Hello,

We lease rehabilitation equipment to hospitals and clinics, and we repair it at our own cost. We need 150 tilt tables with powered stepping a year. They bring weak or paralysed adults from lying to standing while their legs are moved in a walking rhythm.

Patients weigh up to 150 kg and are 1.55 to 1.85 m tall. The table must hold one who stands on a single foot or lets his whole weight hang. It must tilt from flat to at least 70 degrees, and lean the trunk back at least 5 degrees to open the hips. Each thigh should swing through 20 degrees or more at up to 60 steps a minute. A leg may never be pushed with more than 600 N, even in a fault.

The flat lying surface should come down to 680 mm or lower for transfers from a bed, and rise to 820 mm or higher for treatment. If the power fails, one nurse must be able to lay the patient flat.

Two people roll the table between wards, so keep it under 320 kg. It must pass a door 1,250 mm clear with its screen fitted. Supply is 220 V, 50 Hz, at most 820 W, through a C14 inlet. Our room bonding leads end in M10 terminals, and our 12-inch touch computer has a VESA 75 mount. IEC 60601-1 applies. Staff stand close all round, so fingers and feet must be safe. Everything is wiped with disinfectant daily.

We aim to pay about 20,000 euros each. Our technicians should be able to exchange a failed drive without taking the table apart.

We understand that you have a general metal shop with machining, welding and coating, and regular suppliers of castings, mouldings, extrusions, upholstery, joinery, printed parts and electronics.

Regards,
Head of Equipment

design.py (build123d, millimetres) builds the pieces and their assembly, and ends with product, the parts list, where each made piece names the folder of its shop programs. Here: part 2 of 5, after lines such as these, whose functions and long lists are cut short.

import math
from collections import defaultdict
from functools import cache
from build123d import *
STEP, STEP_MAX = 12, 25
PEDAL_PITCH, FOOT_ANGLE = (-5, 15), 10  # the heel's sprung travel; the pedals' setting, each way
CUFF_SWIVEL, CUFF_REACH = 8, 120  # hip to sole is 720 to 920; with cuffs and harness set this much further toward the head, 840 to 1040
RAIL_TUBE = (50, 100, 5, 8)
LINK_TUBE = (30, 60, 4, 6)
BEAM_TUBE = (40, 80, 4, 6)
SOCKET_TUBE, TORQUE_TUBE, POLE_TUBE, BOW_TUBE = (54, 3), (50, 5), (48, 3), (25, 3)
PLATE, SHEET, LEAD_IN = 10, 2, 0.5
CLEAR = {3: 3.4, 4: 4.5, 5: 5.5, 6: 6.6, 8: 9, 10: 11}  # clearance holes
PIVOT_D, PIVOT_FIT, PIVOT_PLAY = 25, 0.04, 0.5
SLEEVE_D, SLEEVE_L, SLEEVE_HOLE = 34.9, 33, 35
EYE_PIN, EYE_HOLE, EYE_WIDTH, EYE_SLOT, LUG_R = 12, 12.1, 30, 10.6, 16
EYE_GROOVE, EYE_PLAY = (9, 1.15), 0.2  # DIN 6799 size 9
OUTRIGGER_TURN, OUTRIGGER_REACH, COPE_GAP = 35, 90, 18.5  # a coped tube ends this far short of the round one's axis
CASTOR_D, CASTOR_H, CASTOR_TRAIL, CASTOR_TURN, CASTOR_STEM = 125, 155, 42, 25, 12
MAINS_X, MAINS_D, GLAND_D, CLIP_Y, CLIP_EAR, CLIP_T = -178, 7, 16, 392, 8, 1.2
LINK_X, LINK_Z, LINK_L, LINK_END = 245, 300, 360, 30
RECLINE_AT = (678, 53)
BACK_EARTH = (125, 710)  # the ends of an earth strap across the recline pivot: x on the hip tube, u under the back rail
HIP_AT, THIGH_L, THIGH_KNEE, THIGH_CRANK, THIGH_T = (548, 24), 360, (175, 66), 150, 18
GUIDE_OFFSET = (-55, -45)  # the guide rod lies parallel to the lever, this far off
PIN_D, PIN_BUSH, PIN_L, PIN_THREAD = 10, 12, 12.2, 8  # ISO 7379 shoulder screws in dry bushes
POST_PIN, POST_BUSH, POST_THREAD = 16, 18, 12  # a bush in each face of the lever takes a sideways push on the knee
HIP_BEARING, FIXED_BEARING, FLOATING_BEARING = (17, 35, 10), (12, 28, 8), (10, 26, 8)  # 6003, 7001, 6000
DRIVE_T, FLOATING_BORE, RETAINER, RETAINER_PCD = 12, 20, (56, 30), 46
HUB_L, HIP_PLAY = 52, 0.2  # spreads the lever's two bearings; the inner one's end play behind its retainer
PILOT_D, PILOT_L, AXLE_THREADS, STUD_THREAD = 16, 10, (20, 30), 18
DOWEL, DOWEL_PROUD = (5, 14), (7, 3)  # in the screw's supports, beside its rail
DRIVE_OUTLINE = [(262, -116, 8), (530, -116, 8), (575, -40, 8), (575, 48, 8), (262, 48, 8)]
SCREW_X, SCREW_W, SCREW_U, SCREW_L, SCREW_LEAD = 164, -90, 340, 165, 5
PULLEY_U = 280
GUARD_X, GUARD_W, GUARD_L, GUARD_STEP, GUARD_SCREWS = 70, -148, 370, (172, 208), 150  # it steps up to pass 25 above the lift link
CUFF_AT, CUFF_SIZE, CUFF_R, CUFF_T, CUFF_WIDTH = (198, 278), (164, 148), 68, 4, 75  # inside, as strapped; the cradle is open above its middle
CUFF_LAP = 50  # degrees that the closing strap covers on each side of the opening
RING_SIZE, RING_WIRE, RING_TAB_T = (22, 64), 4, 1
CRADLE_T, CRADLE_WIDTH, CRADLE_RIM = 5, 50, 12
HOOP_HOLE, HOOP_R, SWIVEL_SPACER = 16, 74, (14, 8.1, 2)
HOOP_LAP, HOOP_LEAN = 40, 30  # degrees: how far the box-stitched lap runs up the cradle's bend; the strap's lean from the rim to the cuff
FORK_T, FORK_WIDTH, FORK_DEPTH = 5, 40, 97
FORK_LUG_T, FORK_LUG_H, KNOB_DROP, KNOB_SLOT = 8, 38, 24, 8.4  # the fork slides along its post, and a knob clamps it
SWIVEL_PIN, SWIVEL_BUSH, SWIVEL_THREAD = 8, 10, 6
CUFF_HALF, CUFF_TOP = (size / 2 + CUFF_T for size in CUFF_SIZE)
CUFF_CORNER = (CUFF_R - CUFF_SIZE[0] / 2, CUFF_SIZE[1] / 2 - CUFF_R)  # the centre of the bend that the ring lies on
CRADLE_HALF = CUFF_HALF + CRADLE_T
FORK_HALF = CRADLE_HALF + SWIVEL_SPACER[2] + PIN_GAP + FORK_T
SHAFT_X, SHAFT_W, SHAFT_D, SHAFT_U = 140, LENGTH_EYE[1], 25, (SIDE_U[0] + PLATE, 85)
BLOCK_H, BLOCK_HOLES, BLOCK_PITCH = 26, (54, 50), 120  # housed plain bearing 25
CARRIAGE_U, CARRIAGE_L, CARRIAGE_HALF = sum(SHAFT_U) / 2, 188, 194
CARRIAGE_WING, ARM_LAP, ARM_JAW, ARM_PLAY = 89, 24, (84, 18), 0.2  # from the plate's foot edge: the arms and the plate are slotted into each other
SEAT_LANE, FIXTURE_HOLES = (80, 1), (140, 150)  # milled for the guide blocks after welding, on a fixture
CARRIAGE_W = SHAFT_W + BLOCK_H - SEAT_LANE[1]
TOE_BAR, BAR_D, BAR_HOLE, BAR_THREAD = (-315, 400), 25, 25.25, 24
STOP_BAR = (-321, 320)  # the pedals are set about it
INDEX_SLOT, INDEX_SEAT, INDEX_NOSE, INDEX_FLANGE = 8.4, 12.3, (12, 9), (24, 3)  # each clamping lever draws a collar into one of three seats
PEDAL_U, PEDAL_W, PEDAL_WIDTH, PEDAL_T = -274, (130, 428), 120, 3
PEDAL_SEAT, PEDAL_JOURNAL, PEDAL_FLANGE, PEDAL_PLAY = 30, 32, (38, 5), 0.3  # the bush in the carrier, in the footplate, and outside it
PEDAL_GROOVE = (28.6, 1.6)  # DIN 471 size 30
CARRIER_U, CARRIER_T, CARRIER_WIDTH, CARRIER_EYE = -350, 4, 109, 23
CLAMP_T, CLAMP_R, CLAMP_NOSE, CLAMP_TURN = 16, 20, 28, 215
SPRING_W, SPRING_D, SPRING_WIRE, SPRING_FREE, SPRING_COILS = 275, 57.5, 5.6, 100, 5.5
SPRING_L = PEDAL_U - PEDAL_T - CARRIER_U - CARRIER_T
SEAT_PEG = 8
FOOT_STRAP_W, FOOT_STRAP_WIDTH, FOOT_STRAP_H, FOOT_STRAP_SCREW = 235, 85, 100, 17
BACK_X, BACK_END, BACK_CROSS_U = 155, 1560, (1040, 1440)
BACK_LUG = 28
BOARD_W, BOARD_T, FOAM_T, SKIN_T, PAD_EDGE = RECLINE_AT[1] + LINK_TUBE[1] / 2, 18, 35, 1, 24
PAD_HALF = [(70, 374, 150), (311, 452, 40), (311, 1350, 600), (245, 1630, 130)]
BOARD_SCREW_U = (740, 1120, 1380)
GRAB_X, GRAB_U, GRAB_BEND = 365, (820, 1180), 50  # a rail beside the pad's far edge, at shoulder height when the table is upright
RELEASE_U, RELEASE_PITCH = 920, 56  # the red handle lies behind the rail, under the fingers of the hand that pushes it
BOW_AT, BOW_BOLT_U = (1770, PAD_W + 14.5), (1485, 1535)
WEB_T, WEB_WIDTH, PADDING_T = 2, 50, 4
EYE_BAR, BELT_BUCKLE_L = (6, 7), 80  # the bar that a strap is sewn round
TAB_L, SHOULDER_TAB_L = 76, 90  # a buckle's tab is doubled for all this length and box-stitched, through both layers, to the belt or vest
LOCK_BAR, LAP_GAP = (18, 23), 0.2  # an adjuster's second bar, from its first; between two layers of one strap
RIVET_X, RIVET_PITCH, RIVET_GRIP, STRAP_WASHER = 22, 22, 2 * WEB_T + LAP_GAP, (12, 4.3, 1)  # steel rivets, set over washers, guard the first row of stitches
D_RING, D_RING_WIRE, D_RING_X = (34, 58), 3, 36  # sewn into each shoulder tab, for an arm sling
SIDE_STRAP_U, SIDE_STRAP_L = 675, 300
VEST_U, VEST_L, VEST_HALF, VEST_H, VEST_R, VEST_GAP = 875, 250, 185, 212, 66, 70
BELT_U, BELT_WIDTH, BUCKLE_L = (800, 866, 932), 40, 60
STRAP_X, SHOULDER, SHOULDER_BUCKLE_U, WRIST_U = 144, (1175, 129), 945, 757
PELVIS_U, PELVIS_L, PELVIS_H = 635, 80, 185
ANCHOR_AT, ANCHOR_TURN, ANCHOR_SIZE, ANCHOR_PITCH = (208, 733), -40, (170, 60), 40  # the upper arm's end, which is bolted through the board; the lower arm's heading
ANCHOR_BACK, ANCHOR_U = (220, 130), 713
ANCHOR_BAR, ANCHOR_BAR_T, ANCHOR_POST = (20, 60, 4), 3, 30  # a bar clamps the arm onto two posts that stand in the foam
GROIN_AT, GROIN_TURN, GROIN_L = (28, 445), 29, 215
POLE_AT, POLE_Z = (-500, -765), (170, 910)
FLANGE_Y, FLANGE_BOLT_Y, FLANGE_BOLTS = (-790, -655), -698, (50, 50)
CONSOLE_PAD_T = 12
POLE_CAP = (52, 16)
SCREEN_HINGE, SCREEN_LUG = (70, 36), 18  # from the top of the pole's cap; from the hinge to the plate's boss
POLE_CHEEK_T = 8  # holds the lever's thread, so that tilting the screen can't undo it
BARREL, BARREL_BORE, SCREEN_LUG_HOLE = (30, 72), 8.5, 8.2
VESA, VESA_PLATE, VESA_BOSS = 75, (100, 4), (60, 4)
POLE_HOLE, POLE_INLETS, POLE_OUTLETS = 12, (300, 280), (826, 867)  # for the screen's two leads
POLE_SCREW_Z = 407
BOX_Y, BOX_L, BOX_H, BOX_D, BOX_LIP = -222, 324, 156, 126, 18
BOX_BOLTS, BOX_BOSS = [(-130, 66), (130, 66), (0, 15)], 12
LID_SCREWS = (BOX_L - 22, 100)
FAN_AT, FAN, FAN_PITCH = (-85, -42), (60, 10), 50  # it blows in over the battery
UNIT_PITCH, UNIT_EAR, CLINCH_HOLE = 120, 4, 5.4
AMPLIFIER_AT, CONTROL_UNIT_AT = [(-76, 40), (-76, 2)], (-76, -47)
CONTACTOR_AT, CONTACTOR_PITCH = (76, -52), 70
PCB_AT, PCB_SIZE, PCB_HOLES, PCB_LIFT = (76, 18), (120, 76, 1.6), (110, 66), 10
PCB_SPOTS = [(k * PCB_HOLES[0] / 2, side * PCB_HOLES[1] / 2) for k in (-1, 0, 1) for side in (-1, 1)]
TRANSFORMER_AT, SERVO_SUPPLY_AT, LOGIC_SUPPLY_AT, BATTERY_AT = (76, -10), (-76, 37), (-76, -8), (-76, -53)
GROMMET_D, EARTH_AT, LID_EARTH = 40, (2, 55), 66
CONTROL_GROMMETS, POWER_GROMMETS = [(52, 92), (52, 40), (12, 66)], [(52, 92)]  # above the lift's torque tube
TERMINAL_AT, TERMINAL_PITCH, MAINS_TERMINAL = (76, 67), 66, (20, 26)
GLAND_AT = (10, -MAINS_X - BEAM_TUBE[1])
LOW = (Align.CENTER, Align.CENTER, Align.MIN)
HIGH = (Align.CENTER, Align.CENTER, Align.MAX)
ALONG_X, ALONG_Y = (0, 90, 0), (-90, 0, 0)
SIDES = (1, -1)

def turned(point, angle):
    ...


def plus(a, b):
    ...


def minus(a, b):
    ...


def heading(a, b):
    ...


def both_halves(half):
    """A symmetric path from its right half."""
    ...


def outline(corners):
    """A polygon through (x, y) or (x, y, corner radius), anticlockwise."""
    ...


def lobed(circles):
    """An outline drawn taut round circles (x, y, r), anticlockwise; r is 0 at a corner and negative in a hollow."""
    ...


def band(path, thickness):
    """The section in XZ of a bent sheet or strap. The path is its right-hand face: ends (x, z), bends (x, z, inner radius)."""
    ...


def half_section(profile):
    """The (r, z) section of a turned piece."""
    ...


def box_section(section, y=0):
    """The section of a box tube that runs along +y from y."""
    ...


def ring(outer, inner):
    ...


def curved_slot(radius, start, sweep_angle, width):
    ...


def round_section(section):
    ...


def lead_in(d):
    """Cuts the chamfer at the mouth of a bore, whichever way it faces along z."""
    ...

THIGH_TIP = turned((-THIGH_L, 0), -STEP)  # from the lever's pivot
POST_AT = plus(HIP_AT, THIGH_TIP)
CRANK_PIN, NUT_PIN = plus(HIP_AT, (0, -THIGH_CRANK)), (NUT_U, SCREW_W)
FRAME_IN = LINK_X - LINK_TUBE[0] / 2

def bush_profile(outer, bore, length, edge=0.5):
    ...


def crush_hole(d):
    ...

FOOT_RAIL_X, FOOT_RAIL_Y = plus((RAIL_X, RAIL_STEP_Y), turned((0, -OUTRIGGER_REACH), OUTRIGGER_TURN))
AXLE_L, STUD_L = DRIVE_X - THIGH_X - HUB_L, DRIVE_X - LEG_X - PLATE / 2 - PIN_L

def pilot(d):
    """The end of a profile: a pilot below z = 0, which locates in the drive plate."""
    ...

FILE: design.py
@cache
def make_lever_axle():
    seat, end = HIP_BEARING[0] / 2, AXLE_L + HUB_L + THIGH_T - 0.3
    with BuildPart() as axle:
        revolve(half_section(pilot(PILOT_D) + [(17, 0), (17, AXLE_L - 10), (10.5, AXLE_L - 3), (10.5, AXLE_L), (seat, AXLE_L), (seat, end - 0.5), (seat - 0.5, end), (0, end)]), Axis.Z)
        for z, d, depth in zip((end, -PILOT_L), (10, 12), AXLE_THREADS):
            with Locations((0, 0, z)):
                Hole(d / 2, depth)
    return axle.part


@cache
def make_rod_stud():
    with BuildPart() as stud:
        revolve(half_section(pilot(PILOT_D) + [(16, 0), (16, STUD_L - 40), (11, STUD_L - 20), (11, STUD_L - 1), (10, STUD_L), (0, STUD_L)]), Axis.Z)
        for z, d, depth in ((STUD_L, PIN_THREAD, STUD_THREAD), (-PILOT_L, 12, AXLE_THREADS[1])):
            with Locations((0, 0, z)):
                Hole(d / 2, depth)
    return stud.part


@cache
def make_bearing_spacer():
    with BuildPart() as spacer:
        extrude(ring(21, HIP_BEARING[0] + 0.2), HUB_L + THIGH_T - 2 * HIP_BEARING[2])
    return spacer.part


RETAINER_SCREWS = [turned((RETAINER_PCD / 2, 0), 45 + 90 * k) for k in range(4)]


@cache
def make_lever_hub():
    """Its spigot locates in the lever and shuts the inner bearing in behind the retainer; the outer bearing floats in its far end."""
    spigot, low = (HIP_BEARING[1] - PIVOT_FIT) / 2, HIP_BEARING[2] + HIP_PLAY - THIGH_T
    with BuildPart() as hub:
        revolve(half_section([(0, low), (spigot - 0.5, low), (spigot, low + 0.5), (spigot, 0), (RETAINER[0] / 2, 0), (RETAINER[0] / 2, HUB_L), (0, HUB_L)]), Axis.Z)
        with Locations((0, 0, HUB_L)):
            CounterBoreHole(RETAINER[1] / 2, HIP_BEARING[1] / 2, HIP_BEARING[2] + 0.5)
            add(lead_in(HIP_BEARING[1]), mode=Mode.SUBTRACT)
        with Locations(*RETAINER_SCREWS):
            Hole(CLEAR[4] / 2)
    return hub.part


@cache
def make_bearing_retainer():
    with BuildPart() as retainer:
        extrude(ring(*RETAINER), SHEET)
        with Locations(*RETAINER_SCREWS):
            Hole(CLEAR[4] / 2)
    return retainer.part


@cache
def make_thigh_lever():
    """A bell crank, dropped at its knee to stay over 25 clear of the end of the pad."""
    spot = lambda along, below: turned((-along, -below), -STEP)
    along, below = THIGH_KNEE
    with BuildPart() as lever:
        extrude(lobed([(0, 0, 29), (*spot(along, below - 78), -60), (*THIGH_TIP, 17), (*spot(along, below - 40), 58), (-42, -60, -20), (0, -THIGH_CRANK, 13)]), THIGH_T)
        Hole(HIP_BEARING[1] / 2)
        with Locations((0, 0, 0), (0, 0, THIGH_T)):
            add(lead_in(HIP_BEARING[1]), mode=Mode.SUBTRACT)
        with Locations(*RETAINER_SCREWS):
            Hole(4 / 2)
        with Locations(THIGH_TIP):
            Hole(POST_BUSH / 2)
        with Locations((0, -THIGH_CRANK)):
            Hole(PIN_THREAD / 2)
    return lever.part


@cache
def make_push_link():
    length = math.dist(NUT_PIN, CRANK_PIN)
    with BuildPart() as link:
        extrude(lobed([(0, 0, 12), (length, 0, 12)]), PLATE)
        with Locations((0, 0), (length, 0)):
            Hole(PIN_BUSH / 2)
    return link.part


@cache
def make_guide_rod():
    with BuildPart() as rod:
        extrude(lobed([(0, 0, 11), (22, -26, -20), (THIGH_L - 22, -26, -20), (THIGH_L, 0, 11), (THIGH_L - 22, 26, -20), (22, 26, -20)]), PLATE)
        with Locations((0, 0), (THIGH_L, 0)):
            Hole(PIN_BUSH / 2)
    return rod.part


@cache
def make_cuff_post():
    """The fork stands on the upper edge of its long head."""
    first, top = minus((CUFF_AT[0], CUFF_AT[1] - FORK_DEPTH), POST_AT)
    last, half, slot, rim = first + CUFF_REACH, FORK_WIDTH / 2, top - KNOB_DROP, FORK_LUG_H - KNOB_DROP
    with BuildPart() as post:
        extrude(lobed([(*GUIDE_OFFSET, 13), (0, 0, 18), (34, slot - rim - 14, -14), (last, slot, rim), (last + half - 6, top - 6, 6),
                       (first - half + 6, top - 6, 6), (-48, 22, -30)]), PLATE)
        Hole(POST_THREAD / 2)
        with Locations(GUIDE_OFFSET):
            Hole(PIN_THREAD / 2)
        with BuildSketch(), Locations(((first + last) / 2, slot)):
            SlotCenterToCenter(CUFF_REACH, KNOB_SLOT)
        extrude(amount=PLATE, mode=Mode.SUBTRACT)
    return post.part


def guard_path():
    rise = DRIVE_OUTLINE[0][1] - SHEET - GUARD_W
    return [(0, 70), (0, 0, SHEET), (GUARD_STEP[0] - GUARD_X, 0, SHEET), (GUARD_STEP[1] - GUARD_X, rise, SHEET), (FRAME_IN - GUARD_X, rise)]


@cache
def make_drive_guard():
    step, outer, flange = GUARD_STEP[0] - GUARD_X, FRAME_IN - GUARD_X, 95
    with BuildPart() as guard:
        extrude(band(guard_path(), SHEET), GUARD_L / 2, both=True)
        plan = [(0, -GUARD_L / 2), (75, -GUARD_L / 2), (step - 8, -flange), (outer, -flange)]
        extrude(outline(plan + [(x, -y) for x, y in reversed(plan)]), 70, mode=Mode.INTERSECT)
        with Locations((outer - DRIVE_T / 2, 0)), GridLocations(0, GUARD_SCREWS, 1, 2):
            Hole(CLEAR[4] / 2)
    return guard.part


# ======== Cuffs: the origin is the swivel's middle, y runs along the thigh

def fork_path():
    return both_halves([(FORK_HALF, -FORK_DEPTH, 50), (FORK_HALF, 14)])


@cache
def make_cuff_fork():
    half = FORK_WIDTH / 2
    with BuildPart() as fork:
        extrude(band(fork_path(), FORK_T), half, both=True)
        ear = outline([(-half, -FORK_DEPTH), (half, -FORK_DEPTH), (half, -30), (11, 14, 10), (-11, 14, 10), (-half, -30)])
        extrude(Plane.YZ * ear, FORK_HALF, both=True, mode=Mode.INTERSECT)
        with Locations(Plane.YZ):
            Hole(SWIVEL_BUSH / 2)
    return fork.part


@cache
def make_fork_lug():
    with BuildPart() as lug:
        extrude(outline(both_halves([(FORK_WIDTH / 2 - 2, KNOB_DROP - FORK_LUG_H, 8), (FORK_WIDTH / 2 - 2, KNOB_DROP)])), FORK_LUG_T)
        Hole(8 / 2)
    return lug.part


def cradle_path():
    return both_halves([(CRADLE_HALF, -CUFF_TOP - CRADLE_T, CUFF_R + CUFF_T), (CRADLE_HALF, CRADLE_RIM)])


@cache
def make_cuff_cradle():
    with BuildPart() as cradle:
        extrude(band(cradle_path(), CRADLE_T), CRADLE_WIDTH / 2, both=True)
        fillet(cradle.edges().filter_by(Axis.X).group_by(Axis.Z)[-1], 10)
        with Locations(Plane.YZ):
            Hole(SWIVEL_THREAD / 2)
    return cradle.part


def loop_path(half_width, low, high, radius, gap):
    """A band laid round a limb, open by 2 x gap on top."""
    return both_halves([(half_width, low, radius), (half_width, high, radius), (gap, high)])


def cuff_path():
    return loop_path(CUFF_HALF, -CUFF_TOP, CUFF_TOP, CUFF_R, 0.5)


@cache
def make_knee_cuff():
    with BuildPart() as cuff:
        extrude(band(cuff_path(), CUFF_T), CUFF_WIDTH / 2, both=True)
    return cuff.part


# ======== Foot carriage and pedals

STOP_BAR_L, TOE_BAR_L = 2 * CARRIAGE_HALF - 0.6, 2 * (CARRIAGE_HALF - PLATE) - 0.2  # short, so that their end screws grip the arms
INDEX_R, INDEX_WAY = math.dist(STOP_BAR, TOE_BAR), heading(STOP_BAR, TOE_BAR)


@cache
def make_carriage_plate():
    """Its head end is narrower, to pass the nuts of the tilt pivot."""
    end, notch, wing, side = CARRIAGE_L / 2, CARRIAGE_HALF - PLATE - ARM_PLAY / 2, CARRIAGE_HALF + 5, SHAFT_X + SEAT_LANE[0] / 2 - 2
    lap, slot = ARM_LAP - end, (PLATE + ARM_PLAY) / 2
    with BuildPart() as plate:
        extrude(outline(both_halves([(slot, lap), (slot, -end), (notch, -end), (notch, lap), (wing, lap, 3), (wing, CARRIAGE_WING - end, 4),
                                     (side, CARRIAGE_WING - end + 20, 10), (side, end, 4)])), PLATE)
        with GridLocations(2 * SHAFT_X, 0, 2, 1):
            Box(SEAT_LANE[0], 2 * CARRIAGE_L, SEAT_LANE[1], align=LOW, mode=Mode.SUBTRACT)
        with GridLocations(2 * SHAFT_X, BLOCK_PITCH, 2, 2), GridLocations(*BLOCK_HOLES, 2, 2):
            Hole(CLEAR[8] / 2)
        with GridLocations(*FIXTURE_HOLES, 2, 2):
            Hole(CLEAR[10] / 2)
    return plate.part


def plain_arm(tip):
    """Its jaws embrace the carriage plate; its neck passes between the foot bar and the leg panel's edge."""
    top, under, heel = CARRIAGE_W + PLATE, CARRIAGE_W - ARM_PLAY, CARRIAGE_U - CARRIAGE_L / 2
    upper, lower, (jaw, depth) = TOE_BAR[0] + 30, TOE_BAR[0] - 30, ARM_JAW
    with BuildPart() as arm:
        extrude(outline([(heel, CARRIAGE_W - depth, 6), (heel + jaw - 30, CARRIAGE_W - depth, 20), (heel + jaw, CARRIAGE_W - 5), (heel + jaw, under),
                         (heel + ARM_LAP, under), (heel + ARM_LAP, top), (heel + 49, top), (heel + 49, top + 4), (heel + 25, top + 17, 20),
                         (upper, 200, 60), (upper, tip, 18), (lower, tip, 18), (lower, 185, 80), (heel, CARRIAGE_W, 20)]), PLATE)
        with Locations(STOP_BAR):
            Hole(BAR_HOLE / 2)
    return arm.part


@cache
def make_middle_arm():
    return plain_arm(STOP_BAR[1] + 24)


@cache
def make_carriage_arm():
    with BuildPart() as arm:
        add(plain_arm(TOE_BAR[1] + 24))
        extrude(Pos(*STOP_BAR) * curved_slot(INDEX_R, INDEX_WAY - FOOT_ANGLE, 2 * FOOT_ANGLE, INDEX_SLOT), PLATE, mode=Mode.SUBTRACT)
        with Locations(STOP_BAR), PolarLocations(INDEX_R, 3, INDEX_WAY - FOOT_ANGLE, 3 * FOOT_ANGLE):
            Hole(INDEX_SEAT / 2)
    return arm.part


@cache
def make_index_collar():
    """Screwed tight on the clamping lever's stud with thread-locking compound, so that it comes out with it."""
    nose, length, flange, bore = INDEX_NOSE[0] / 2, INDEX_NOSE[1], INDEX_FLANGE[0] / 2, 8 / 2
    with BuildPart() as collar:
        revolve(half_section([(bore, -length), (nose - LEAD_IN, -length), (nose, LEAD_IN - length), (nose, 0), (flange, 0), (flange, INDEX_FLANGE[1]), (bore, INDEX_FLANGE[1])]), Axis.Z)
    return collar.part


def plain_lug(height, root=(-20, 20)):
    with BuildPart() as lug:
        extrude(lobed([(0, 0, LUG_R), (root[1], height, 0), (root[0], height, 0)]), PLATE)
        Hole(EYE_HOLE / 2)
    return lug.part


@cache
def make_carriage_lug():
    return plain_lug(CARRIAGE_W - SHAFT_W, (-50, 5))


def cross_bar(length):
    with BuildPart() as bar:
        Cylinder(BAR_D / 2, length)
        chamfer(bar.edges().filter_by(GeomType.CIRCLE), 1.5)
        with Locations((0, 0, length / 2), (0, 0, -length / 2)):
            Hole(8 / 2, BAR_THREAD)
    return bar.part


@cache
def make_toe_bar():
    return cross_bar(TOE_BAR_L)


@cache
def make_stop_bar():
    return cross_bar(STOP_BAR_L)


# Pedal pieces: the origin is on the toe bar, y runs toward the heel, z up the leg
def on_pedal(u, w):
    return TOE_BAR[1] - w, u - TOE_BAR[0]


SOLE_Z = PEDAL_U - TOE_BAR[0]
HEEL_Y, TOE_Y = (TOE_BAR[1] - w for w in PEDAL_W)
SPRING_Y, FOOT_STRAP_Y = TOE_BAR[1] - SPRING_W, TOE_BAR[1] - FOOT_STRAP_W
CARRIER_Z = CARRIER_U - TOE_BAR[0]
PEDAL_BARS = [on_pedal(*TOE_BAR), on_pedal(*STOP_BAR)]


def carrier_path():
    return both_halves([(CARRIER_WIDTH / 2, CARRIER_Z, CARRIER_T), (CARRIER_WIDTH / 2, CARRIER_EYE)])


@cache
def make_pedal_carrier():
    end = SPRING_Y + SPRING_D / 2 + 3.5
    with BuildPart() as carrier:
        extrude(band(carrier_path(), CARRIER_T), end, both=True)
        side = outline([(-CARRIER_EYE, CARRIER_Z), (end, CARRIER_Z), (end, -16, 6), (*plus(PEDAL_BARS[1], (16, CARRIER_EYE)), 20), (-CARRIER_EYE, CARRIER_EYE, 18)])
        extrude(Plane.YZ * side, CARRIER_WIDTH, both=True, mode=Mode.INTERSECT)
        with Locations(Plane.YZ), Locations(*PEDAL_BARS):
            Hole(PEDAL_SEAT / 2)
        with Locations((0, SPRING_Y)):
            Hole((SEAT_PEG + 0.2) / 2)
    return carrier.part


@cache
def make_clamp_block():
    """The spacing lever, in its nose, presses the toe bar against the back of its bore."""
    floor = CARRIER_Z + CARRIER_T
    nose = lambda side: turned((CLAMP_NOSE, side * CLAMP_T / 2), CLAMP_TURN)
    with BuildPart() as block:
        extrude(lobed([(-10, floor, 0), (15, floor, 0), (0, 2, CLAMP_R + 2), (*nose(-1), 0), (*nose(1), 0)]), CLAMP_T)
        Hole(BAR_HOLE / 2)
        with Locations(Plane((*nose(0), CLAMP_T / 2), z_dir=(*nose(0), 0))):
            Hole(8 / 2, CLAMP_NOSE)
    return block.part


def footplate_path():
    half = PEDAL_WIDTH / 2 - PEDAL_T
    return both_halves([(half, SOLE_Z - PEDAL_T, 4), (half, -54)])


@cache
def make_footplate():
    stop, (down, up) = PEDAL_BARS[1], PEDAL_PITCH
    with BuildPart() as plate:
        extrude(band(footplate_path(), PEDAL_T), HEEL_Y, both=True)
        side = outline([(TOE_Y, SOLE_Z), (TOE_Y, -22, 16), (60, -54, 20), (104, -54, 20), (129, 8, 30), (HEEL_Y, 18, 4), (HEEL_Y, SOLE_Z)])
        extrude(Plane.YZ * side, PEDAL_WIDTH, both=True, mode=Mode.INTERSECT)
        with BuildSketch(Plane.YZ):
            Circle(PEDAL_JOURNAL / 2)
            add(curved_slot(math.hypot(*stop), heading((0, 0), stop) - up, up - down, PEDAL_JOURNAL + PEDAL_PLAY))  # its ends land on the carrier's rear bushes
            with Locations((FOOT_STRAP_Y, SOLE_Z - FOOT_STRAP_SCREW)), GridLocations(WEB_WIDTH, 0, 2, 1):
                Circle(CLEAR[4] / 2)
        extrude(amount=PEDAL_WIDTH, both=True, mode=Mode.SUBTRACT)
        with Locations((0, SPRING_Y)):
            Hole((SEAT_PEG + 0.2) / 2)
    return plate.part


@cache
def make_pedal_bush():
    """Pins the footplate to its carrier and slides on a bar. z = 0 lies on the carrier's wall."""
    bore, seat, journal, flange = BAR_D / 2 + 0.1, PEDAL_SEAT / 2 + 0.04, PEDAL_JOURNAL / 2 - 0.1, PEDAL_FLANGE[0] / 2
    nose, neck = -CARRIER_T - 5, (PEDAL_WIDTH - CARRIER_WIDTH) / 2 + PEDAL_PLAY
    with BuildPart() as bush:
        revolve(half_section([(bore, nose), (seat - LEAD_IN, nose), (seat, nose + LEAD_IN), (seat, 0), (journal, 0), (journal, neck),
                              (flange, neck), (flange, neck + PEDAL_FLANGE[1]), (bore, neck + PEDAL_FLANGE[1])]), Axis.Z)
        extrude(Plane.XY.offset(-CARRIER_T) * ring(PEDAL_JOURNAL, PEDAL_GROOVE[0]), -PEDAL_GROOVE[1], mode=Mode.SUBTRACT)
    return bush.part


def heel_cup_path():
    return both_halves([(52, 0, 40), (52, 65)])


@cache
def make_heel_cup():
    with BuildPart() as cup:
        extrude(band(heel_cup_path(), PEDAL_T), 35, dir=(0, 1, 0))
    return cup.part


@cache
def make_tread():
    with BuildPart() as tread:
        extrude(outline(both_halves([(52, TOE_Y + 2, 10), (52, HEEL_Y - 85), (43, HEEL_Y - 72), (43, HEEL_Y - 9, 34)])), 3)
    return tread.part


def instep_path(grow):
    half = PEDAL_WIDTH / 2
    return both_halves([(32 + grow, FOOT_STRAP_H + grow, 36 + grow), (half, 30 + 3 * grow, 60), (half, -FOOT_STRAP_SCREW - 8)])


def part_way(a, b, share):
    return a[0] + share * (b[0] - a[0]), a[1] + share * (b[1] - a[1])


def foot_strap_path():
    """From one side over the instep; its outer face is loop tape."""
    path = instep_path(0)
    return [*path[:4], part_way(*path[3:5], 0.6)]


def foot_flap_path():
    """From the other side; its inner face is hook tape, and closes on the strap."""
    path = instep_path(WEB_T)
    return [part_way(*path[1:3], 0.45), *path[2:]]


def screwed_strap(path):
    with BuildPart() as strap:
        extrude(band(path, WEB_T), FOOT_STRAP_WIDTH / 2, both=True)
        with Locations(Plane.YZ), Locations((0, -FOOT_STRAP_SCREW)), GridLocations(WEB_WIDTH, 0, 2, 1):
            Hole(CLEAR[4] / 2)
    return strap.part


@cache
def make_foot_strap():
    return screwed_strap(foot_strap_path())


@cache
def make_foot_flap():
    return screwed_strap(foot_flap_path())


@cache
def make_pedal_spring():
    """Drawn as its envelope."""
    with BuildPart() as spring:
        extrude(round_section((SPRING_D, SPRING_WIRE)), SPRING_L - 4)
    return spring.part


@cache
def make_spring_seat():
    peg, spigot, rim = SEAT_PEG / 2, SPRING_D / 2 - SPRING_WIRE - 0.5, SPRING_D / 2 + 0.5
    with BuildPart() as seat:
        revolve(half_section([(0, -2.8), (peg, -2.8), (peg, 0), (rim, 0), (rim, 2), (spigot, 2), (spigot, 4), (spigot - 3, 10), (0, 10)]), Axis.Z)
    return seat.part


# ======== Backrest

@cache
def make_back_rail():
    """Its origin is the recline pivot."""
    with BuildPart() as rail:
        extrude(box_section(LINK_TUBE, -LINK_END), BACK_END - RECLINE_AT[0] + LINK_END)
        with Locations(Plane.YZ):
            Hole(SLEEVE_HOLE / 2)
            with Locations(*[(u - RECLINE_AT[0], 0) for u in BOW_BOLT_U]):
                Hole(crush_hole(8) / 2)
        with Locations(*[(0, u - RECLINE_AT[0]) for u in BOARD_SCREW_U]):
            Hole(CLEAR[6] / 2)
        with Locations((0, BACK_EARTH[1] - RECLINE_AT[0], -LINK_TUBE[1] / 2)):
            Hole(4 / 2, LINK_TUBE[2])
    return rail.part


@cache
def make_back_cross_tube():
    with BuildPart() as tube:
        extrude(box_section(LINK_TUBE), BACK_X - LINK_TUBE[0] / 2, both=True)
    return tube.part


@cache
def make_back_lug():
    return plain_lug(BACK_LUG + (LINK_TUBE[1] - LINK_TUBE[0]) / 2)


@cache
def make_bow_post():
    w = RECLINE_AT[1]
    with BuildPart() as post:
        extrude(lobed([(BOW_BOLT_U[0], w, 20), (1660, w + 50, 70), (*BOW_AT, 20), (1655, w + 60, -40)]), PLATE)
        with Locations(*[(u, w) for u in BOW_BOLT_U]):
            Hole(8 / 2)
    return post.part


@cache
def make_bow_bar():
    with BuildPart() as bar:
        extrude(round_section(BOW_TUBE), BACK_X + LINK_TUBE[0] / 2, both=True)
    return bar.part


GRAB_ROOT = BACK_X + LINK_TUBE[0] / 2


@cache
def make_grab_rail():
    with BuildPart() as rail:
        with BuildLine() as path:
            FilletPolyline((-GRAB_ROOT, GRAB_U[0]), (-GRAB_X, GRAB_U[0]), (-GRAB_X, GRAB_U[1]), (-GRAB_ROOT, GRAB_U[1]), radius=GRAB_BEND)
        sweep(Plane((-GRAB_ROOT, GRAB_U[0]), x_dir=(0, 1, 0), z_dir=(-1, 0, 0)) * round_section(BOW_TUBE), path.wire())
        with BuildSketch(), Locations((-GRAB_X, RELEASE_U)), GridLocations(0, RELEASE_PITCH, 1, 2):
            Circle(4 / 2)
        extrude(amount=-BOW_TUBE[0], mode=Mode.SUBTRACT)
    return rail.part


BOARD_SCREWS = [(side * BACK_X, u) for side in SIDES for u in BOARD_SCREW_U]
LOWER_ANCHOR = plus(plus(ANCHOR_AT, (0, ANCHOR_PITCH / 2 - CUFF_REACH)), turned((0, ANCHOR_PITCH / 2), ANCHOR_TURN))  # the two settings share one post a side
ANCHORS = [Pos(side * x, u) * Rot(0, 0, 90 + side * (turn - 90)) for side in SIDES for x, u, turn in ((*LOWER_ANCHOR, ANCHOR_TURN), (*ANCHOR_AT, 0))]
ANCHOR_SCREWS = [tuple((end * Pos(0, k * ANCHOR_PITCH / 2)).position)[:2] for end in ANCHORS for k in SIDES]
# For a tall patient the harness is screwed on here, and the cuffs slide as far, so that they still swing about the hip
TALL_ANCHORS = [(x, u + CUFF_REACH) for x, u in ANCHOR_SCREWS if all(math.dist((x, u + CUFF_REACH), spot) > 1 for spot in ANCHOR_SCREWS)]
ANCHOR_POSTS = ANCHOR_SCREWS + TALL_ANCHORS
TEE_NUT = (8, 20, 1.5)  # its hole, and the seat of its flange


@cache
def make_pad_board():
    with BuildPart() as board:
        extrude(outline(both_halves(PAD_HALF)), BOARD_T)
        with Locations(Plane.XY.offset(BOARD_T)), Locations(*BOARD_SCREWS):
            CounterBoreHole(TEE_NUT[0] / 2, TEE_NUT[1] / 2, TEE_NUT[2])
        with Locations(*ANCHOR_POSTS):
            Hole(TEE_NUT[0] / 2)
    return board.part


def cushion(grow, bottom):
    """The pad's shape from bottom up, grown all round; z = 0 is the board's underside."""
    with BuildPart() as pad:
        with BuildSketch(Plane.XY.offset(bottom)):
            add(outline(both_halves(PAD_HALF)))
            if grow:
                offset(amount=grow)
        extrude(amount=BOARD_T + FOAM_T + grow - bottom)
        fillet(pad.edges().group_by(Axis.Z)[-1], PAD_EDGE + grow)
    return pad.part

@cache
def make_pad_foam():
    with BuildPart() as foam:
        extrude(Plane.XY.offset(BOARD_T) * outline(both_halves(PAD_HALF)), FOAM_T)
        chamfer(foam.edges().group_by(Axis.Z)[-1], PAD_EDGE)  # bevelled under the cover's round edge
        with Locations(*ANCHOR_POSTS):
            Hole(ANCHOR_POST / 2)
    return foam.part


@cache
def make_pad_cover():
    with BuildPart() as cover:
        add(cushion(SKIN_T, 0))
        add(cushion(0, 0), mode=Mode.SUBTRACT)
        with Locations(*ANCHOR_POSTS):
            Hole(CLEAR[6] / 2)
    return cover.part


@cache
def make_anchor_post():
    with BuildPart() as post:
        revolve(half_section(bush_profile(ANCHOR_POST, CLEAR[6], FOAM_T, 1)), Axis.Z)
    return post.part


@cache
def make_anchor_bar():
    with BuildPart() as bar:
        with BuildSketch():
            RectangleRounded(*ANCHOR_BAR)
        extrude(amount=ANCHOR_BAR_T)
        with GridLocations(0, ANCHOR_PITCH, 1, 2):
            Hole(CLEAR[6] / 2)
    return bar.part


# ======== Harness, drawn as worn. z = 0 lies on the pad

def webbing(path, thickness, width):
    with BuildPart() as strap:
        extrude(band(path, thickness), width / 2, both=True)
    return strap.part


def sewn_eye(x, z):
    """The end of a strap that runs toward -x: round a buckle's bar and back onto itself."""
    top = z + EYE_BAR[1]
    return [(x, z, WEB_T), (x, top, WEB_T), (x + 8, top, WEB_T), (x + 26, z + 0.5)]


def doubled_end(x, z, *back):
    """The same turn round a bar, with a tail that runs back along the strap's own bends to the last point."""
    bends = [(a + LAP_GAP, b + LAP_GAP, r + WEB_T) for a, b, r in back[:-1]]
    return [*sewn_eye(x, z)[:3], (x + 15, z + LAP_GAP, WEB_T), *bends, plus(back[-1], (LAP_GAP, LAP_GAP))]


def vest_path():
    return loop_path(VEST_HALF, WEB_T, VEST_H, VEST_R - PADDING_T, VEST_GAP)


def chest_belt_path():
    """Both ends run free through the buckle's adjusters, for girths to 1450."""
    side, front = VEST_HALF + WEB_T, VEST_H + WEB_T
    corner = (side, front, VEST_R)
    return both_halves([(side, 0, VEST_R), corner, *doubled_end(BUCKLE_L / 2 - EYE_BAR[0], front, corner, (side, 116))])


def pelvis_belt_path():
    return loop_path(VEST_HALF + WEB_T, WEB_T, PELVIS_H, VEST_R - PADDING_T, VEST_GAP)


def groin_loop_path():
    """Its end runs free through the buckle's adjuster."""
    height = PELVIS_H + WEB_T
    corner = (0, height, 88)
    return [(-GROIN_L, 0), (0, 0, 88), corner, *doubled_end(BELT_BUCKLE_L - EYE_BAR[0] - GROIN_L, height, corner, (0, height / 2))]


def suspension_strap_path():
    """x is u: up the pad from the vest's back, round the bow's bar, and down over the shoulder to the buckle's adjuster, which sets the weight relief."""
    start, r = BELT_U[2] + BELT_WIDTH / 2 + 3, BOW_TUBE[0] / 2
    top, front, chest = BOW_AT[0] + r + WEB_T, 2 * r + 3 * WEB_T + 0.5, VEST_H + RIVET_GRIP + WEB_T
    collar = (1062, chest, 30)
    tail = doubled_end(SHOULDER_BUCKLE_U + BELT_BUCKLE_L / 2 - EYE_BAR[0], chest, collar, part_way(collar, SHOULDER, 0.6))
    return [(start, 0), (top, 0, r), (top, front, r), (*SHOULDER, 200), collar, *tail]


def shoulder_pad_path():
    start = VEST_U + VEST_L / 2
    a, b = suspension_strap_path()[3:5]
    slope = heading(a, b)
    under = lambda z: a[0] + (z - a[1]) / math.tan(math.radians(slope)) - WEB_T / math.sin(math.radians(slope))  # the strap's inner face
    return [(start, WEB_T), (under(a[1]), WEB_T, 55), (under(a[1]), a[1], 70), (under(VEST_H), VEST_H, 54), (start, VEST_H)]


def buckle_tab_path():
    """Its sewn end follows the pelvis belt's curve."""
    end, knee = (TAB_L, -4), (45, WEB_T, 30)
    return [end, knee, *doubled_end(0, WEB_T, knee, end)]


def shoulder_tab_path():
    """It bridges the middle chest belt and comes down on the vest; its upper layer passes over the D-ring's bar."""
    low, lap = WEB_T - RIVET_GRIP, WEB_T + LAP_GAP
    end, foot, knee = (SHOULDER_TAB_L, low), (SHOULDER_TAB_L - 15, low), (SHOULDER_TAB_L - 22, WEB_T, WEB_T)
    eye = doubled_end(0, WEB_T, knee, (*foot, 0), end)
    hump = [(D_RING_X + x, z, WEB_T) for x, z in both_halves([(2.5, WEB_T + D_RING_WIRE), (7, lap)])]
    return [end, (*foot, 2 * WEB_T), knee, *eye[:4], *hump, *eye[4:]]


def riveted_tab(path):
    with BuildPart() as tab:
        extrude(band(path, WEB_T), WEB_WIDTH / 2, both=True)
        with Locations((RIVET_X, 0)), GridLocations(0, RIVET_PITCH, 1, 2):
            Hole(4 / 2)
    return tab.part


def at_ring(x, z):
    """A point of the cuff's section, from the pull ring's middle: x along the cuff toward its opening, z off it."""
    return plus(CUFF_CORNER, turned((x, CUFF_R + CUFF_T + z), CUFF_LAP))


def cuff_strap_path():
    """From its lap on the ring tab, over 75 long: under the cradle, up its other side, over the knee cuff's opening, through the pull ring, and back onto its own hook-and-loop face."""
    r, bar, doubled = CUFF_R + CUFF_T, RING_SIZE[0] / 2 - RING_WIRE, 2 * RING_TAB_T + LAP_GAP
    knee = lambda z: plus(CUFF_CORNER, (-(r + z) * math.tan(math.radians(CUFF_LAP / 2)), r + z))
    opposite = lambda point: (-point[0], point[1])
    over, back = WEB_T + EYE_BAR[1], WEB_T + LAP_GAP
    rise = minus(knee(back), ((over - back) / math.sin(math.radians(CUFF_LAP)), 0))
    side, low = CRADLE_HALF + WEB_T, -CUFF_TOP - CRADLE_T - doubled - WEB_T
    lap = (HOOP_R - CRADLE_HALF - (HOOP_R + doubled + WEB_T) * math.tan(math.radians(HOOP_LAP / 2)), low)
    start = plus(lap, turned((lap[0] - HOOP_R + CRADLE_HALF - 3, 0), -HOOP_LAP))
    crown = plus(opposite(CUFF_CORNER), ((r + WEB_T) * math.tan(math.radians(45 - HOOP_LEAN / 2)), r + WEB_T))
    rim = (side, crown[1] - (side - crown[0]) / math.tan(math.radians(HOOP_LEAN)))
    return [start, (*lap, HOOP_R + doubled), (side, low, HOOP_R + WEB_T), (*rim, 8), (*crown, r), (*knee(WEB_T), 48), (*at_ring(bar, WEB_T), WEB_T),
            (*at_ring(bar, over), WEB_T), (*rise, 34), (*opposite(knee(back)), r + back), opposite(at_ring(-6, back))]


def ring_tab_path():
    """Doubled through the pull ring; both layers run down the outside of the cradle and under it."""
    side, low, end = -CRADLE_HALF - RING_TAB_T, -CUFF_TOP - CRADLE_T - RING_TAB_T, CRADLE_HALF - HOOP_R - 2
    near, far, rim = -RING_SIZE[0] / 2, RING_WIRE - RING_SIZE[0] / 2, CRADLE_RIM + 3
    eye = [(*at_ring(x, z), RING_TAB_T) for x, z in ((near, WEB_T + RING_WIRE), (far, WEB_T + RING_WIRE), (far, WEB_T), (near - 2, WEB_T))]
    return [(end, low - LAP_GAP), (side - LAP_GAP, low - LAP_GAP, HOOP_R + RING_TAB_T + LAP_GAP), (side - LAP_GAP, rim, 9), *eye, (side, rim, 8), (side, low, HOOP_R), (end, low)]


def hoop_webbing(path, thickness):
    with BuildPart() as strap:
        extrude(band(path, thickness), WEB_WIDTH / 2, both=True)
        with Locations(Plane.YZ):  # for a swivel
            Hole(HOOP_HOLE / 2)
    return strap.part


def wrist_loop_path():
    """Its ends lap, hook tape on loop tape."""
    half, high, r, lap = 38, 70, 28, PADDING_T + LAP_GAP
    return [(5, high), (-half, high, r), (-half, 0, r), (half, 0, r), (half, high + lap, r), (-half - lap, high + lap, r + lap), (-half - lap, r)]


@cache
def make_vest():
    with BuildPart() as vest:
        extrude(band(vest_path(), PADDING_T), VEST_L / 2, both=True)
        fillet(vest.edges().filter_by(Axis.Z).filter_by_position(Axis.X, -VEST_GAP - 1, VEST_GAP + 1), 30)
    return vest.part


@cache
def make_chest_belt():
    return webbing(chest_belt_path(), WEB_T, BELT_WIDTH)


@cache
def make_pelvis_belt():
    with BuildPart() as belt:
        extrude(band(pelvis_belt_path(), PADDING_T), PELVIS_L / 2, both=True)
        fillet(belt.edges().filter_by(Axis.Z).filter_by_position(Axis.X, -VEST_GAP - 1, VEST_GAP + 1), 30)
        with Locations(Plane.YZ), Locations((0, PELVIS_H / 2)), GridLocations(0, RIVET_PITCH, 1, 2):  # for the side straps' rivets
            Hole(4 / 2)
    return belt.part


@cache
def make_groin_loop():
    return webbing(groin_loop_path(), WEB_T, WEB_WIDTH)


@cache
def make_buckle_tab():
    return riveted_tab(buckle_tab_path())


@cache
def make_shoulder_tab():
    return riveted_tab(shoulder_tab_path())


@cache
def make_cuff_strap():
    return hoop_webbing(cuff_strap_path(), WEB_T)


@cache
def make_ring_tab():
    return hoop_webbing(ring_tab_path(), RING_TAB_T)


@cache
def make_suspension_strap():
    return webbing(suspension_strap_path(), WEB_T, WEB_WIDTH)


@cache
def make_shoulder_pad():
    return webbing(shoulder_pad_path(), PADDING_T, WEB_WIDTH + 16)


@cache
def make_wrist_loop():
    return webbing(wrist_loop_path(), PADDING_T, WEB_WIDTH + 10)


@cache
def make_strap_tail():
    """The pull on the right groin loop's free end."""
    with BuildPart() as tail:
        extrude(outline([(-104, 530), (-11, 350, 200), (-4, 70, 3), (4, 70, 3), (11, 410, 150), (-60, 554)]), WEB_T)
    return tail.part


@cache
def make_side_strap():
    with BuildPart() as strap:
        with BuildSketch():
            RectangleRounded(WEB_WIDTH - 10, SIDE_STRAP_L, 8)
        extrude(amount=WEB_T)
        with Locations((0, PELVIS_U - SIDE_STRAP_U)), GridLocations(RIVET_PITCH, 0, 2, 1):
            Hole(4 / 2)
    return strap.part


@cache
def make_anchor_strap():
    """A back panel, sewn under the pelvis belt and the vest, with two arms a side."""
    with BuildPart() as strap:
        with BuildSketch():
            with Locations((0, ANCHOR_U)):
                RectangleRounded(*ANCHOR_BACK, 8)
            with Locations(*ANCHORS), Locations((12 - ANCHOR_SIZE[0] / 2, 0)):
                RectangleRounded(*ANCHOR_SIZE, 4)
        extrude(amount=WEB_T)
        with Locations(*ANCHOR_SCREWS):
            Hole(CLEAR[6] / 2)
    return strap.part


# ======== Console

POLE_ARM_REACH = -POLE_AT[0] - FOOT_RAIL_X - RAIL_TUBE[0] / 2 - CONSOLE_PAD_T - PLATE


def console_plate(thickness, hole):
    with BuildPart() as plate:
        with BuildSketch():
            with Locations((sum(FLANGE_Y) / 2 - FLANGE_BOLT_Y, 0)):
                RectangleRounded(FLANGE_Y[1] - FLANGE_Y[0], 94, 6)
        extrude(amount=thickness)
        with GridLocations(*FLANGE_BOLTS, 2, 2):
            Hole(hole / 2)
    return plate.part


@cache
def make_console_pad():
    return console_plate(CONSOLE_PAD_T, 8)


@cache
def make_pole_flange():
    return console_plate(PLATE, CLEAR[8])


@cache
def make_pole_arm():
    with BuildPart() as arm:
        extrude(box_section(BEAM_TUBE), POLE_ARM_REACH - COPE_GAP)
        with Locations((0, POLE_ARM_REACH)):  # coped to the pole
            Hole(POLE_TUBE[0] / 2)
    return arm.part


@cache
def make_pole():
    with BuildPart() as pole:
        extrude(round_section(POLE_TUBE), POLE_Z[1] - POLE_Z[0])
        for heights, way in ((POLE_INLETS, 1), (POLE_OUTLETS, -1)):
            with BuildSketch(Plane.YZ), Locations(*[(0, z - POLE_Z[0]) for z in heights]):
                Circle(POLE_HOLE / 2)
            extrude(amount=way * POLE_TUBE[0], mode=Mode.SUBTRACT)
        with BuildSketch(Plane.XZ), Locations((0, POLE_SCREW_Z - POLE_Z[0])):
            Circle(4 / 2)
        extrude(amount=POLE_TUBE[0], mode=Mode.SUBTRACT)
    return pole.part


@cache
def make_pole_cap():
    r, height, spigot = POLE_CAP[0] / 2, POLE_CAP[1], POLE_TUBE[0] / 2 - POLE_TUBE[1] - 0.2
    with BuildPart() as cap:
        revolve(half_section([(0, -10), (spigot - 1, -10), (spigot, -9), (spigot, 0), (r, 0), (r, height, 8), (0, height)]), Axis.Z)
    return cap.part


def head_cheek(thickness, hole):
    """Its top and its front stop the screen, flat and upright."""
    x, z = plus(SCREEN_HINGE, (SCREEN_LUG - 0.2, SCREEN_LUG - 0.2))
    with BuildPart() as lug:
        extrude(outline([(-16, 0), (30, 0, 20), (x, 12, 6), (x, z, SCREEN_LUG), (44, z, 8), (16, 20, 20), (-16, 14, 10)]), thickness)
        with Locations(SCREEN_HINGE):
            Hole(hole / 2)
    return lug.part


@cache
def make_pole_lug():
    return head_cheek(PLATE, BARREL_BORE)


@cache
def make_pole_cheek():
    return head_cheek(POLE_CHEEK_T, 8)


@cache
def make_hinge_barrel():
    with BuildPart() as barrel:
        revolve(half_section(bush_profile(BARREL[0], BARREL_BORE, BARREL[1], 1)), Axis.Z)
    return barrel.part


@cache
def make_screen_lug():
    with BuildPart() as lug:
        extrude(lobed([(0, 0, 17), (24, SCREEN_LUG, 0), (-24, SCREEN_LUG, 0)]), PLATE)
        Hole(SCREEN_LUG_HOLE / 2)
    return lug.part


@cache
def make_screen_boss():
    with BuildPart() as boss:
        with BuildSketch():
            RectangleRounded(VESA_BOSS[0], VESA_BOSS[0], 6)
        extrude(amount=VESA_BOSS[1])
    return boss.part


@cache
def make_screen_plate():
    with BuildPart() as plate:
        with BuildSketch():
            RectangleRounded(VESA_PLATE[0], VESA_PLATE[0], 6)
        extrude(amount=VESA_PLATE[1])
        with GridLocations(VESA, VESA, 2, 2):  # VESA 75
            Hole(CLEAR[4] / 2)
    return plate.part


# ======== Electrical boxes: z = 0 lies on the beam, y is up

def chassis_path():
    return both_halves([(BOX_L / 2, 0, SHEET), (BOX_L / 2, BOX_D, SHEET), (BOX_L / 2 - BOX_LIP, BOX_D)])


def chassis(units, end, grommets):
    """A tray with clinch studs for its units, and grommets in the wall at that end."""
    with BuildPart() as tray:
        extrude(band(chassis_path(), SHEET), BOX_H / 2, both=True)
        with Locations(*BOX_BOLTS):
            Hole(CLEAR[6] / 2)
        with Locations(*units), GridLocations(UNIT_PITCH, 0, 2, 1):
            Hole(4 / 2)
        with Locations(EARTH_AT):
            Hole(4 / 2)
        with Locations((0, 0, BOX_D)), GridLocations(*LID_SCREWS, 2, 2):
            Hole(CLINCH_HOLE / 2, SHEET)
        with Locations(Plane.YZ.offset(end * BOX_L / 2)), Locations(*grommets):
            Hole(GROMMET_D / 2, SHEET)
    return tray.part


@cache
def make_control_chassis():
    with BuildPart() as tray:
        add(chassis([*AMPLIFIER_AT, CONTROL_UNIT_AT], 1, CONTROL_GROMMETS))
        with Locations(CONTACTOR_AT), GridLocations(CONTACTOR_PITCH, 0, 2, 1):
            Hole(4 / 2)
        with Locations(PCB_AT), Locations(*PCB_SPOTS):
            Hole(4.2 / 2)  # clinch standoffs M3
    return tray.part


@cache
def make_power_chassis():
    with BuildPart() as tray:
        add(chassis([SERVO_SUPPLY_AT, LOGIC_SUPPLY_AT, BATTERY_AT], -1, POWER_GROMMETS))
        with Locations(TRANSFORMER_AT):
            Hole(CLEAR[8] / 2)
        with Locations(TERMINAL_AT), GridLocations(TERMINAL_PITCH, 0, 2, 1):
            Hole(4 / 2)
        with Locations(Plane.YZ.offset(-BOX_L / 2)), Locations(GLAND_AT):
            Hole((GLAND_D + 0.2) / 2, SHEET)
    return tray.part


@cache
def make_box_wall():
    with BuildPart() as wall:
        with BuildSketch():
            RectangleRounded(BOX_L, BOX_D, 2 * SHEET)
        extrude(amount=SHEET)
    return wall.part


@cache
def make_box_lid():
    """Flat, so that it comes off between the box and the lift link."""
    with BuildPart() as lid:
        with BuildSketch():
            RectangleRounded(BOX_L, BOX_H + 2 * SHEET, 3)
            with GridLocations(*LID_SCREWS, 2, 2):
                Circle(CLEAR[4] / 2, mode=Mode.SUBTRACT)
            with Locations((0, LID_EARTH)):  # its own earth stud
                Circle(4 / 2, mode=Mode.SUBTRACT)
            with Locations(FAN_AT):
                with GridLocations(FAN_PITCH, FAN_PITCH, 2, 2):
                    Circle(CLEAR[4] / 2, mode=Mode.SUBTRACT)
                with GridLocations(0, 7, 1, 8):
                    SlotOverall(38, 4, mode=Mode.SUBTRACT)
            with Locations((-FAN_AT[0], 0)), GridLocations(55, 12, 2, 10):  # vents
                SlotOverall(45, 4, mode=Mode.SUBTRACT)
        extrude(amount=SHEET)
    return lid.part


@cache
def make_motion_board():
    with BuildPart() as board:
        Box(*PCB_SIZE, align=LOW)
        with Locations(*PCB_SPOTS):
            Hole(3.2 / 2)
    return board.part


# ======== Bought parts

CAP_HEAD = {3: (5.5, 2.5), 4: (7, 3), 5: (8.5, 4), 6: (10, 5), 8: (13, 6), 10: (16, 8), 12: (18, 10)}  # ISO 4762: diameter, key
PLUG_GRIP = 0.08  # a tube plug without its ribs
BUTTON_HEAD = {4: (7.6, 2.2, 2.5), 5: (9.5, 2.75, 3), 6: (10.5, 3.3, 4)}  # ISO 7380: diameter, height, key
LOCK_NUT = {4: (7, 3.2, 5), 8: (13, 6.8, 9.6), 12: (18, 10.8, 14.4)}  # ISO 7040: across flats, hexagon, height


def hexagon(across_flats, z):
    with BuildSketch(Plane.XY.offset(z)) as sketch:
        RegularPolygon(across_flats / 2, 6, major_radius=False)
    return sketch.sketch


@cache
def make_cap_screw(d, length):
    head, key = CAP_HEAD[d]
    with BuildPart() as screw:
        Cylinder(head / 2, d, align=LOW)
        Cylinder(d / 2, length, align=HIGH)
        extrude(hexagon(key, d), -0.55 * d, mode=Mode.SUBTRACT)
    return screw.part


@cache
def make_button_screw(d, length):
    head, height, key = BUTTON_HEAD[d]
    with BuildPart() as screw:
        Cylinder(head / 2, height, align=LOW)
        fillet(screw.edges().group_by(Axis.Z)[-1], 0.8 * height)
        Cylinder(d / 2, length, align=HIGH)
        extrude(hexagon(key, height), -0.6 * height, mode=Mode.SUBTRACT)
    return screw.part


@cache
def make_lock_nut(d):
    flats, hexagon_h, height = LOCK_NUT[d]
    with BuildPart() as nut:
        extrude(hexagon(flats, 0), hexagon_h)
        Cylinder(0.46 * flats, height, align=LOW)
        Hole(d / 2)
    return nut.part


@cache
def make_shoulder_screw(d, length, thread, tail, head, height):
    with BuildPart() as screw:
        Cylinder(d / 2, length, align=LOW)
        Cylinder(thread / 2, tail, align=HIGH)
        with Locations((0, 0, length)):
            Cylinder(head / 2, height, align=LOW)
        chamfer(screw.edges().group_by(Axis.Z)[-1], 0.8)
        extrude(hexagon(round(d / 2), length + height), -0.6 * height, mode=Mode.SUBTRACT)
    return screw.part


@cache
def make_ring(outer, inner, height):
    """A washer, a standoff or a ring of a bearing."""
    with BuildPart() as part:
        extrude(ring(outer, inner), height)
    return part.part


@cache
def make_flanged_bush(bore, outer, length, flange, wall):
    """Drawn as fitted; a wrapped bush is sold 0.04 to 0.08 over its H7 seat."""
    with BuildPart() as bush:
        Cylinder(flange / 2, wall, align=LOW)
        Cylinder(outer / 2, length - wall, align=HIGH)
        Hole(bore / 2)
    return bush.part


@cache
def make_e_clip():
    with BuildPart() as clip:
        extrude(ring(18.5, EYE_GROOVE[0]), 1.1)
        with Locations((6, 0)):
            Box(12, 7.6, 4, mode=Mode.SUBTRACT)
    return clip.part


@cache
def make_circlip():
    with BuildPart() as clip:
        extrude(ring(PEDAL_GROOVE[0] + 7, PEDAL_GROOVE[0]), 1.5)
        with Locations((PEDAL_GROOVE[0] / 2, 0)):
            Box(10, 4.2, 4, mode=Mode.SUBTRACT)
    return clip.part


@cache
def make_dowel():
    with BuildPart() as dowel:
        Cylinder(DOWEL[0] / 2, DOWEL[1], align=LOW)
        chamfer(dowel.edges().filter_by(GeomType.CIRCLE), LEAD_IN)
    return dowel.part


@cache
def make_tee_nut():
    with BuildPart() as nut:
        Cylinder(19 / 2, 1.3, align=LOW)
        Cylinder(TEE_NUT[0] / 2, 10.7, align=HIGH)
        Hole(6 / 2)
    return nut.part


@cache
def make_plain_round(d, height):
    """A rubber buffer or a clinch stud."""
    with BuildPart() as part:
        Cylinder(d / 2, height, align=LOW)
    return part.part


@cache
def make_tube_plug(section):
    width, height, wall, radius = section
    with BuildPart() as plug:
        with BuildSketch():
            RectangleRounded(width, height, radius)
        extrude(amount=5)
        fillet(plug.edges().group_by(Axis.Z)[-1], 3)
        with BuildSketch():
            RectangleRounded(width - 2 * wall + PLUG_GRIP, height - 2 * wall + PLUG_GRIP, radius - wall)
            Rectangle(width - 2 * wall - 5, height - 2 * wall - 5, mode=Mode.SUBTRACT)
        extrude(amount=-12)
    return plug.part


@cache
def make_round_plug(tube):
    with BuildPart() as cap:
        Cylinder(tube[0] / 2 + 1, 9, align=LOW)
        fillet(cap.edges().group_by(Axis.Z)[-1], 5)
        extrude(round_section((tube[0] - 2 * tube[1] + PLUG_GRIP, 2.5)), -15)
    return cap.part


@cache
def make_anchor_plug():
    stem, rib = 6 / 2, 6.8 / 2
    with BuildPart() as plug:
        revolve(half_section([(0, -12), (stem, -12), (rib, -10), (rib, -5), (stem, -4), (stem, 0), (6, 0), (6, 1.5, 1), (0, 1.5)]), Axis.Z)
    return plug.part


# ---- Twin-wheel castor: z = 0 is its seat, the wheels trail toward +x
CASTOR_AXLE = Location((CASTOR_TRAIL, 0, CASTOR_D / 2 - CASTOR_H), ALONG_Y)


@cache
def make_castor_stem():
    with BuildPart() as stem:
        revolve(half_section([(0, -26), (11, -26), (11, -22), (8, -22), (8, -5), (25, -5), (25, 0), (CASTOR_STEM / 2, 0), (CASTOR_STEM / 2, 20), (0, 20)]), Axis.Z)
    return stem.part


@cache
def make_castor_body():
    with BuildPart() as body:
        with Locations((0, 0, -5.1)):
            Cylinder(25, 100, align=HIGH)
        fillet(body.edges().group_by(Axis.Z)[0], 12)
        with Locations(CASTOR_AXLE):
            Cylinder(CASTOR_D / 2 + 1.5, 80, mode=Mode.SUBTRACT)
            Cylinder(CASTOR_D / 2 - 4, 24)
        with Locations((-4, 0, -64)):
            Box(38, 24, 76)
        with Locations(CASTOR_AXLE):
            Hole(12.1 / 2)
        revolve(half_section([(0, -26.1), (11.1, -26.1), (11.1, -21.9), (8.05, -21.9), (8.05, 0), (0, 0)]), Axis.Z, mode=Mode.SUBTRACT)
    return body.part


@cache
def make_castor_pedal():
    with BuildPart() as pedal:
        with BuildSketch(Plane.XZ.shift_origin((CASTOR_TRAIL, 0, CASTOR_D / 2 - CASTOR_H))):
            add(curved_slot(CASTOR_D / 2 + 3, 20, 75, 14))
            with Locations((70, 20)):
                SlotOverall(28, 16)
        extrude(amount=12, both=True)
    return pedal.part


@cache
def make_castor_wheel():
    half = [(6, 12.2), (48, 12.2), (48, 31), (40, 34), (0, 35)]
    with BuildPart() as wheel:
        revolve(half_section([(r, -z) for r, z in reversed(half)] + half), Axis.Z)
    return wheel.part


@cache
def make_castor_tyre():
    with BuildPart() as tyre:
        revolve(half_section([(48, -9), (CASTOR_D / 2, -9, 5), (CASTOR_D / 2, 9, 5), (48, 9)]), Axis.Z)
    return tyre.part


# ---- Actuators and gas springs: the origin is an eye, its pin along x; the rod points to +y
# The lift actuator is ordered +2/0 long and the recline actuator 0/-2, so that the middle frame stops at its buffers and the pad never passes flat
LIFT_SHUT, TILT_SHUT, RECLINE_SHUT, LENGTH_SHUT = 673, 538, 288, 510  # eye to eye, drawn in; their end switches bound each range
GAS_SHUT = 658  # with its stroke of 250, it keeps over 15 in hand at both of the lift actuator's switches
LARGE_ROD, SMALL_ROD, GAS_ROD, GAS_BODY = 30, 25, 14, 355


def clevis(way):
    """A slotted eye whose neck points along way * y."""
    with BuildPart() as eye:
        Cylinder(13, EYE_WIDTH, rotation=ALONG_X)
        with Locations((0, way * 15, 0)):
            Box(EYE_WIDTH, 30, 26)
        Box(EYE_SLOT, 50, 30, mode=Mode.SUBTRACT)
        Cylinder(EYE_HOLE / 2, EYE_WIDTH, rotation=ALONG_X, mode=Mode.SUBTRACT)
    return eye.part


def along_rod(y):
    return Plane((0, y, 0), x_dir=(1, 0, 0), z_dir=(0, 1, 0))


def actuator_barrel(shut, rod):
    """The rear eye and the outer tube with its wiper cap."""
    r, end = rod / 2, shut - 35
    with BuildPart() as barrel:
        add(clevis(1))
        revolve(outline([(0, 30), (r + 7, 30), (r + 7, end - 16), (r + 8.5, end - 16), (r + 8.5, end), (0, end)]), Axis.Y)
    return barrel.part


@cache
def make_lift_actuator():
    with BuildPart() as tube:
        add(actuator_barrel(LIFT_SHUT, LARGE_ROD))
        with Locations(along_rod(55)):
            Cylinder(LARGE_ROD / 2 + 0.1, LIFT_SHUT, align=LOW, mode=Mode.SUBTRACT)
    return tube.part


@cache
def make_lift_gearhead():
    """The lift actuator's motor and worm lie across its screw."""
    with BuildPart() as housing:
        with BuildSketch(along_rod(30)):
            RectangleRounded(64, 76, 16)
        extrude(amount=72)
        with Locations(Location((-50, 62, -40), ALONG_X)):
            Cylinder(34, 150)
        fillet(housing.edges().group_by(Axis.X)[0], 8)
        add(actuator_barrel(LIFT_SHUT, LARGE_ROD), mode=Mode.SUBTRACT)
    return housing.part


@cache
def make_actuator(shut, rod, motor, turn):
    """Its motor lies beside the tube, turned about it by turn."""
    offset_to_motor = turned((rod / 2 + 9 + motor / 2, 0), turn)
    with BuildPart() as housing:
        with Locations(along_rod(80)), Locations(offset_to_motor):
            Cylinder(motor / 2, 2 * motor, align=LOW)
        fillet(housing.edges().group_by(Axis.Y)[-1], 5)
        extrude(along_rod(30) * lobed([(0, 0, rod / 2 + 12), (*offset_to_motor, motor / 2 + 3)]), 50)
        add(actuator_barrel(shut, rod))
        with Locations(along_rod(55)):
            Cylinder(rod / 2 + 0.1, shut, align=LOW, mode=Mode.SUBTRACT)
    return housing.part


@cache
def make_tilt_actuator():
    with BuildPart() as housing:
        add(make_actuator(TILT_SHUT, LARGE_ROD, 62, 90))
        with Locations((0, 65, 32)):  # the quick release, which frees the screw from its worm
            Box(18, 30, 16)
    return housing.part


@cache
def make_actuator_rod(shut, rod):
    with BuildPart() as part:
        add(clevis(-1))
        with Locations(along_rod(-30)):
            Cylinder(rod / 2, shut - 90, align=HIGH)
    return part.part


@cache
def make_gas_spring():
    with BuildPart() as tube:
        add(clevis(1))
        revolve(outline([(0, 30), (14, 30), (14, GAS_BODY, 3), (GAS_ROD / 2 + 0.1, GAS_BODY), (GAS_ROD / 2 + 0.1, 40), (0, 40)]), Axis.Y)
        with Locations((0, 35, 0)):  # charging valve
            Cylinder(4, 20, align=HIGH)
    return tube.part


# ---- Ball screw, rail, servo and belt: z runs along the shafts
SHAFT_FLAT = 0.5


@cache
def make_ball_screw():
    """z = 0 is the shoulder on the fixed bearings."""
    fixed, free, end = FIXED_BEARING[0] / 2, FLOATING_BEARING[0] / 2, PULLEY_U - SCREW_U
    with BuildPart() as screw:
        revolve(half_section([(0, end), (5, end), (5, -30), (fixed, -30), (fixed, 0), (8, 0), (8, SCREW_L - 1), (7, SCREW_L), (free, SCREW_L), (free, SCREW_L + 11), (0, SCREW_L + 11)]), Axis.Z)
        with Locations((-5, 0, end)):  # flat for the pulley's set screw
            Box(2 * SHAFT_FLAT, 10, PULLEY_L, align=LOW, mode=Mode.SUBTRACT)
    return screw.part
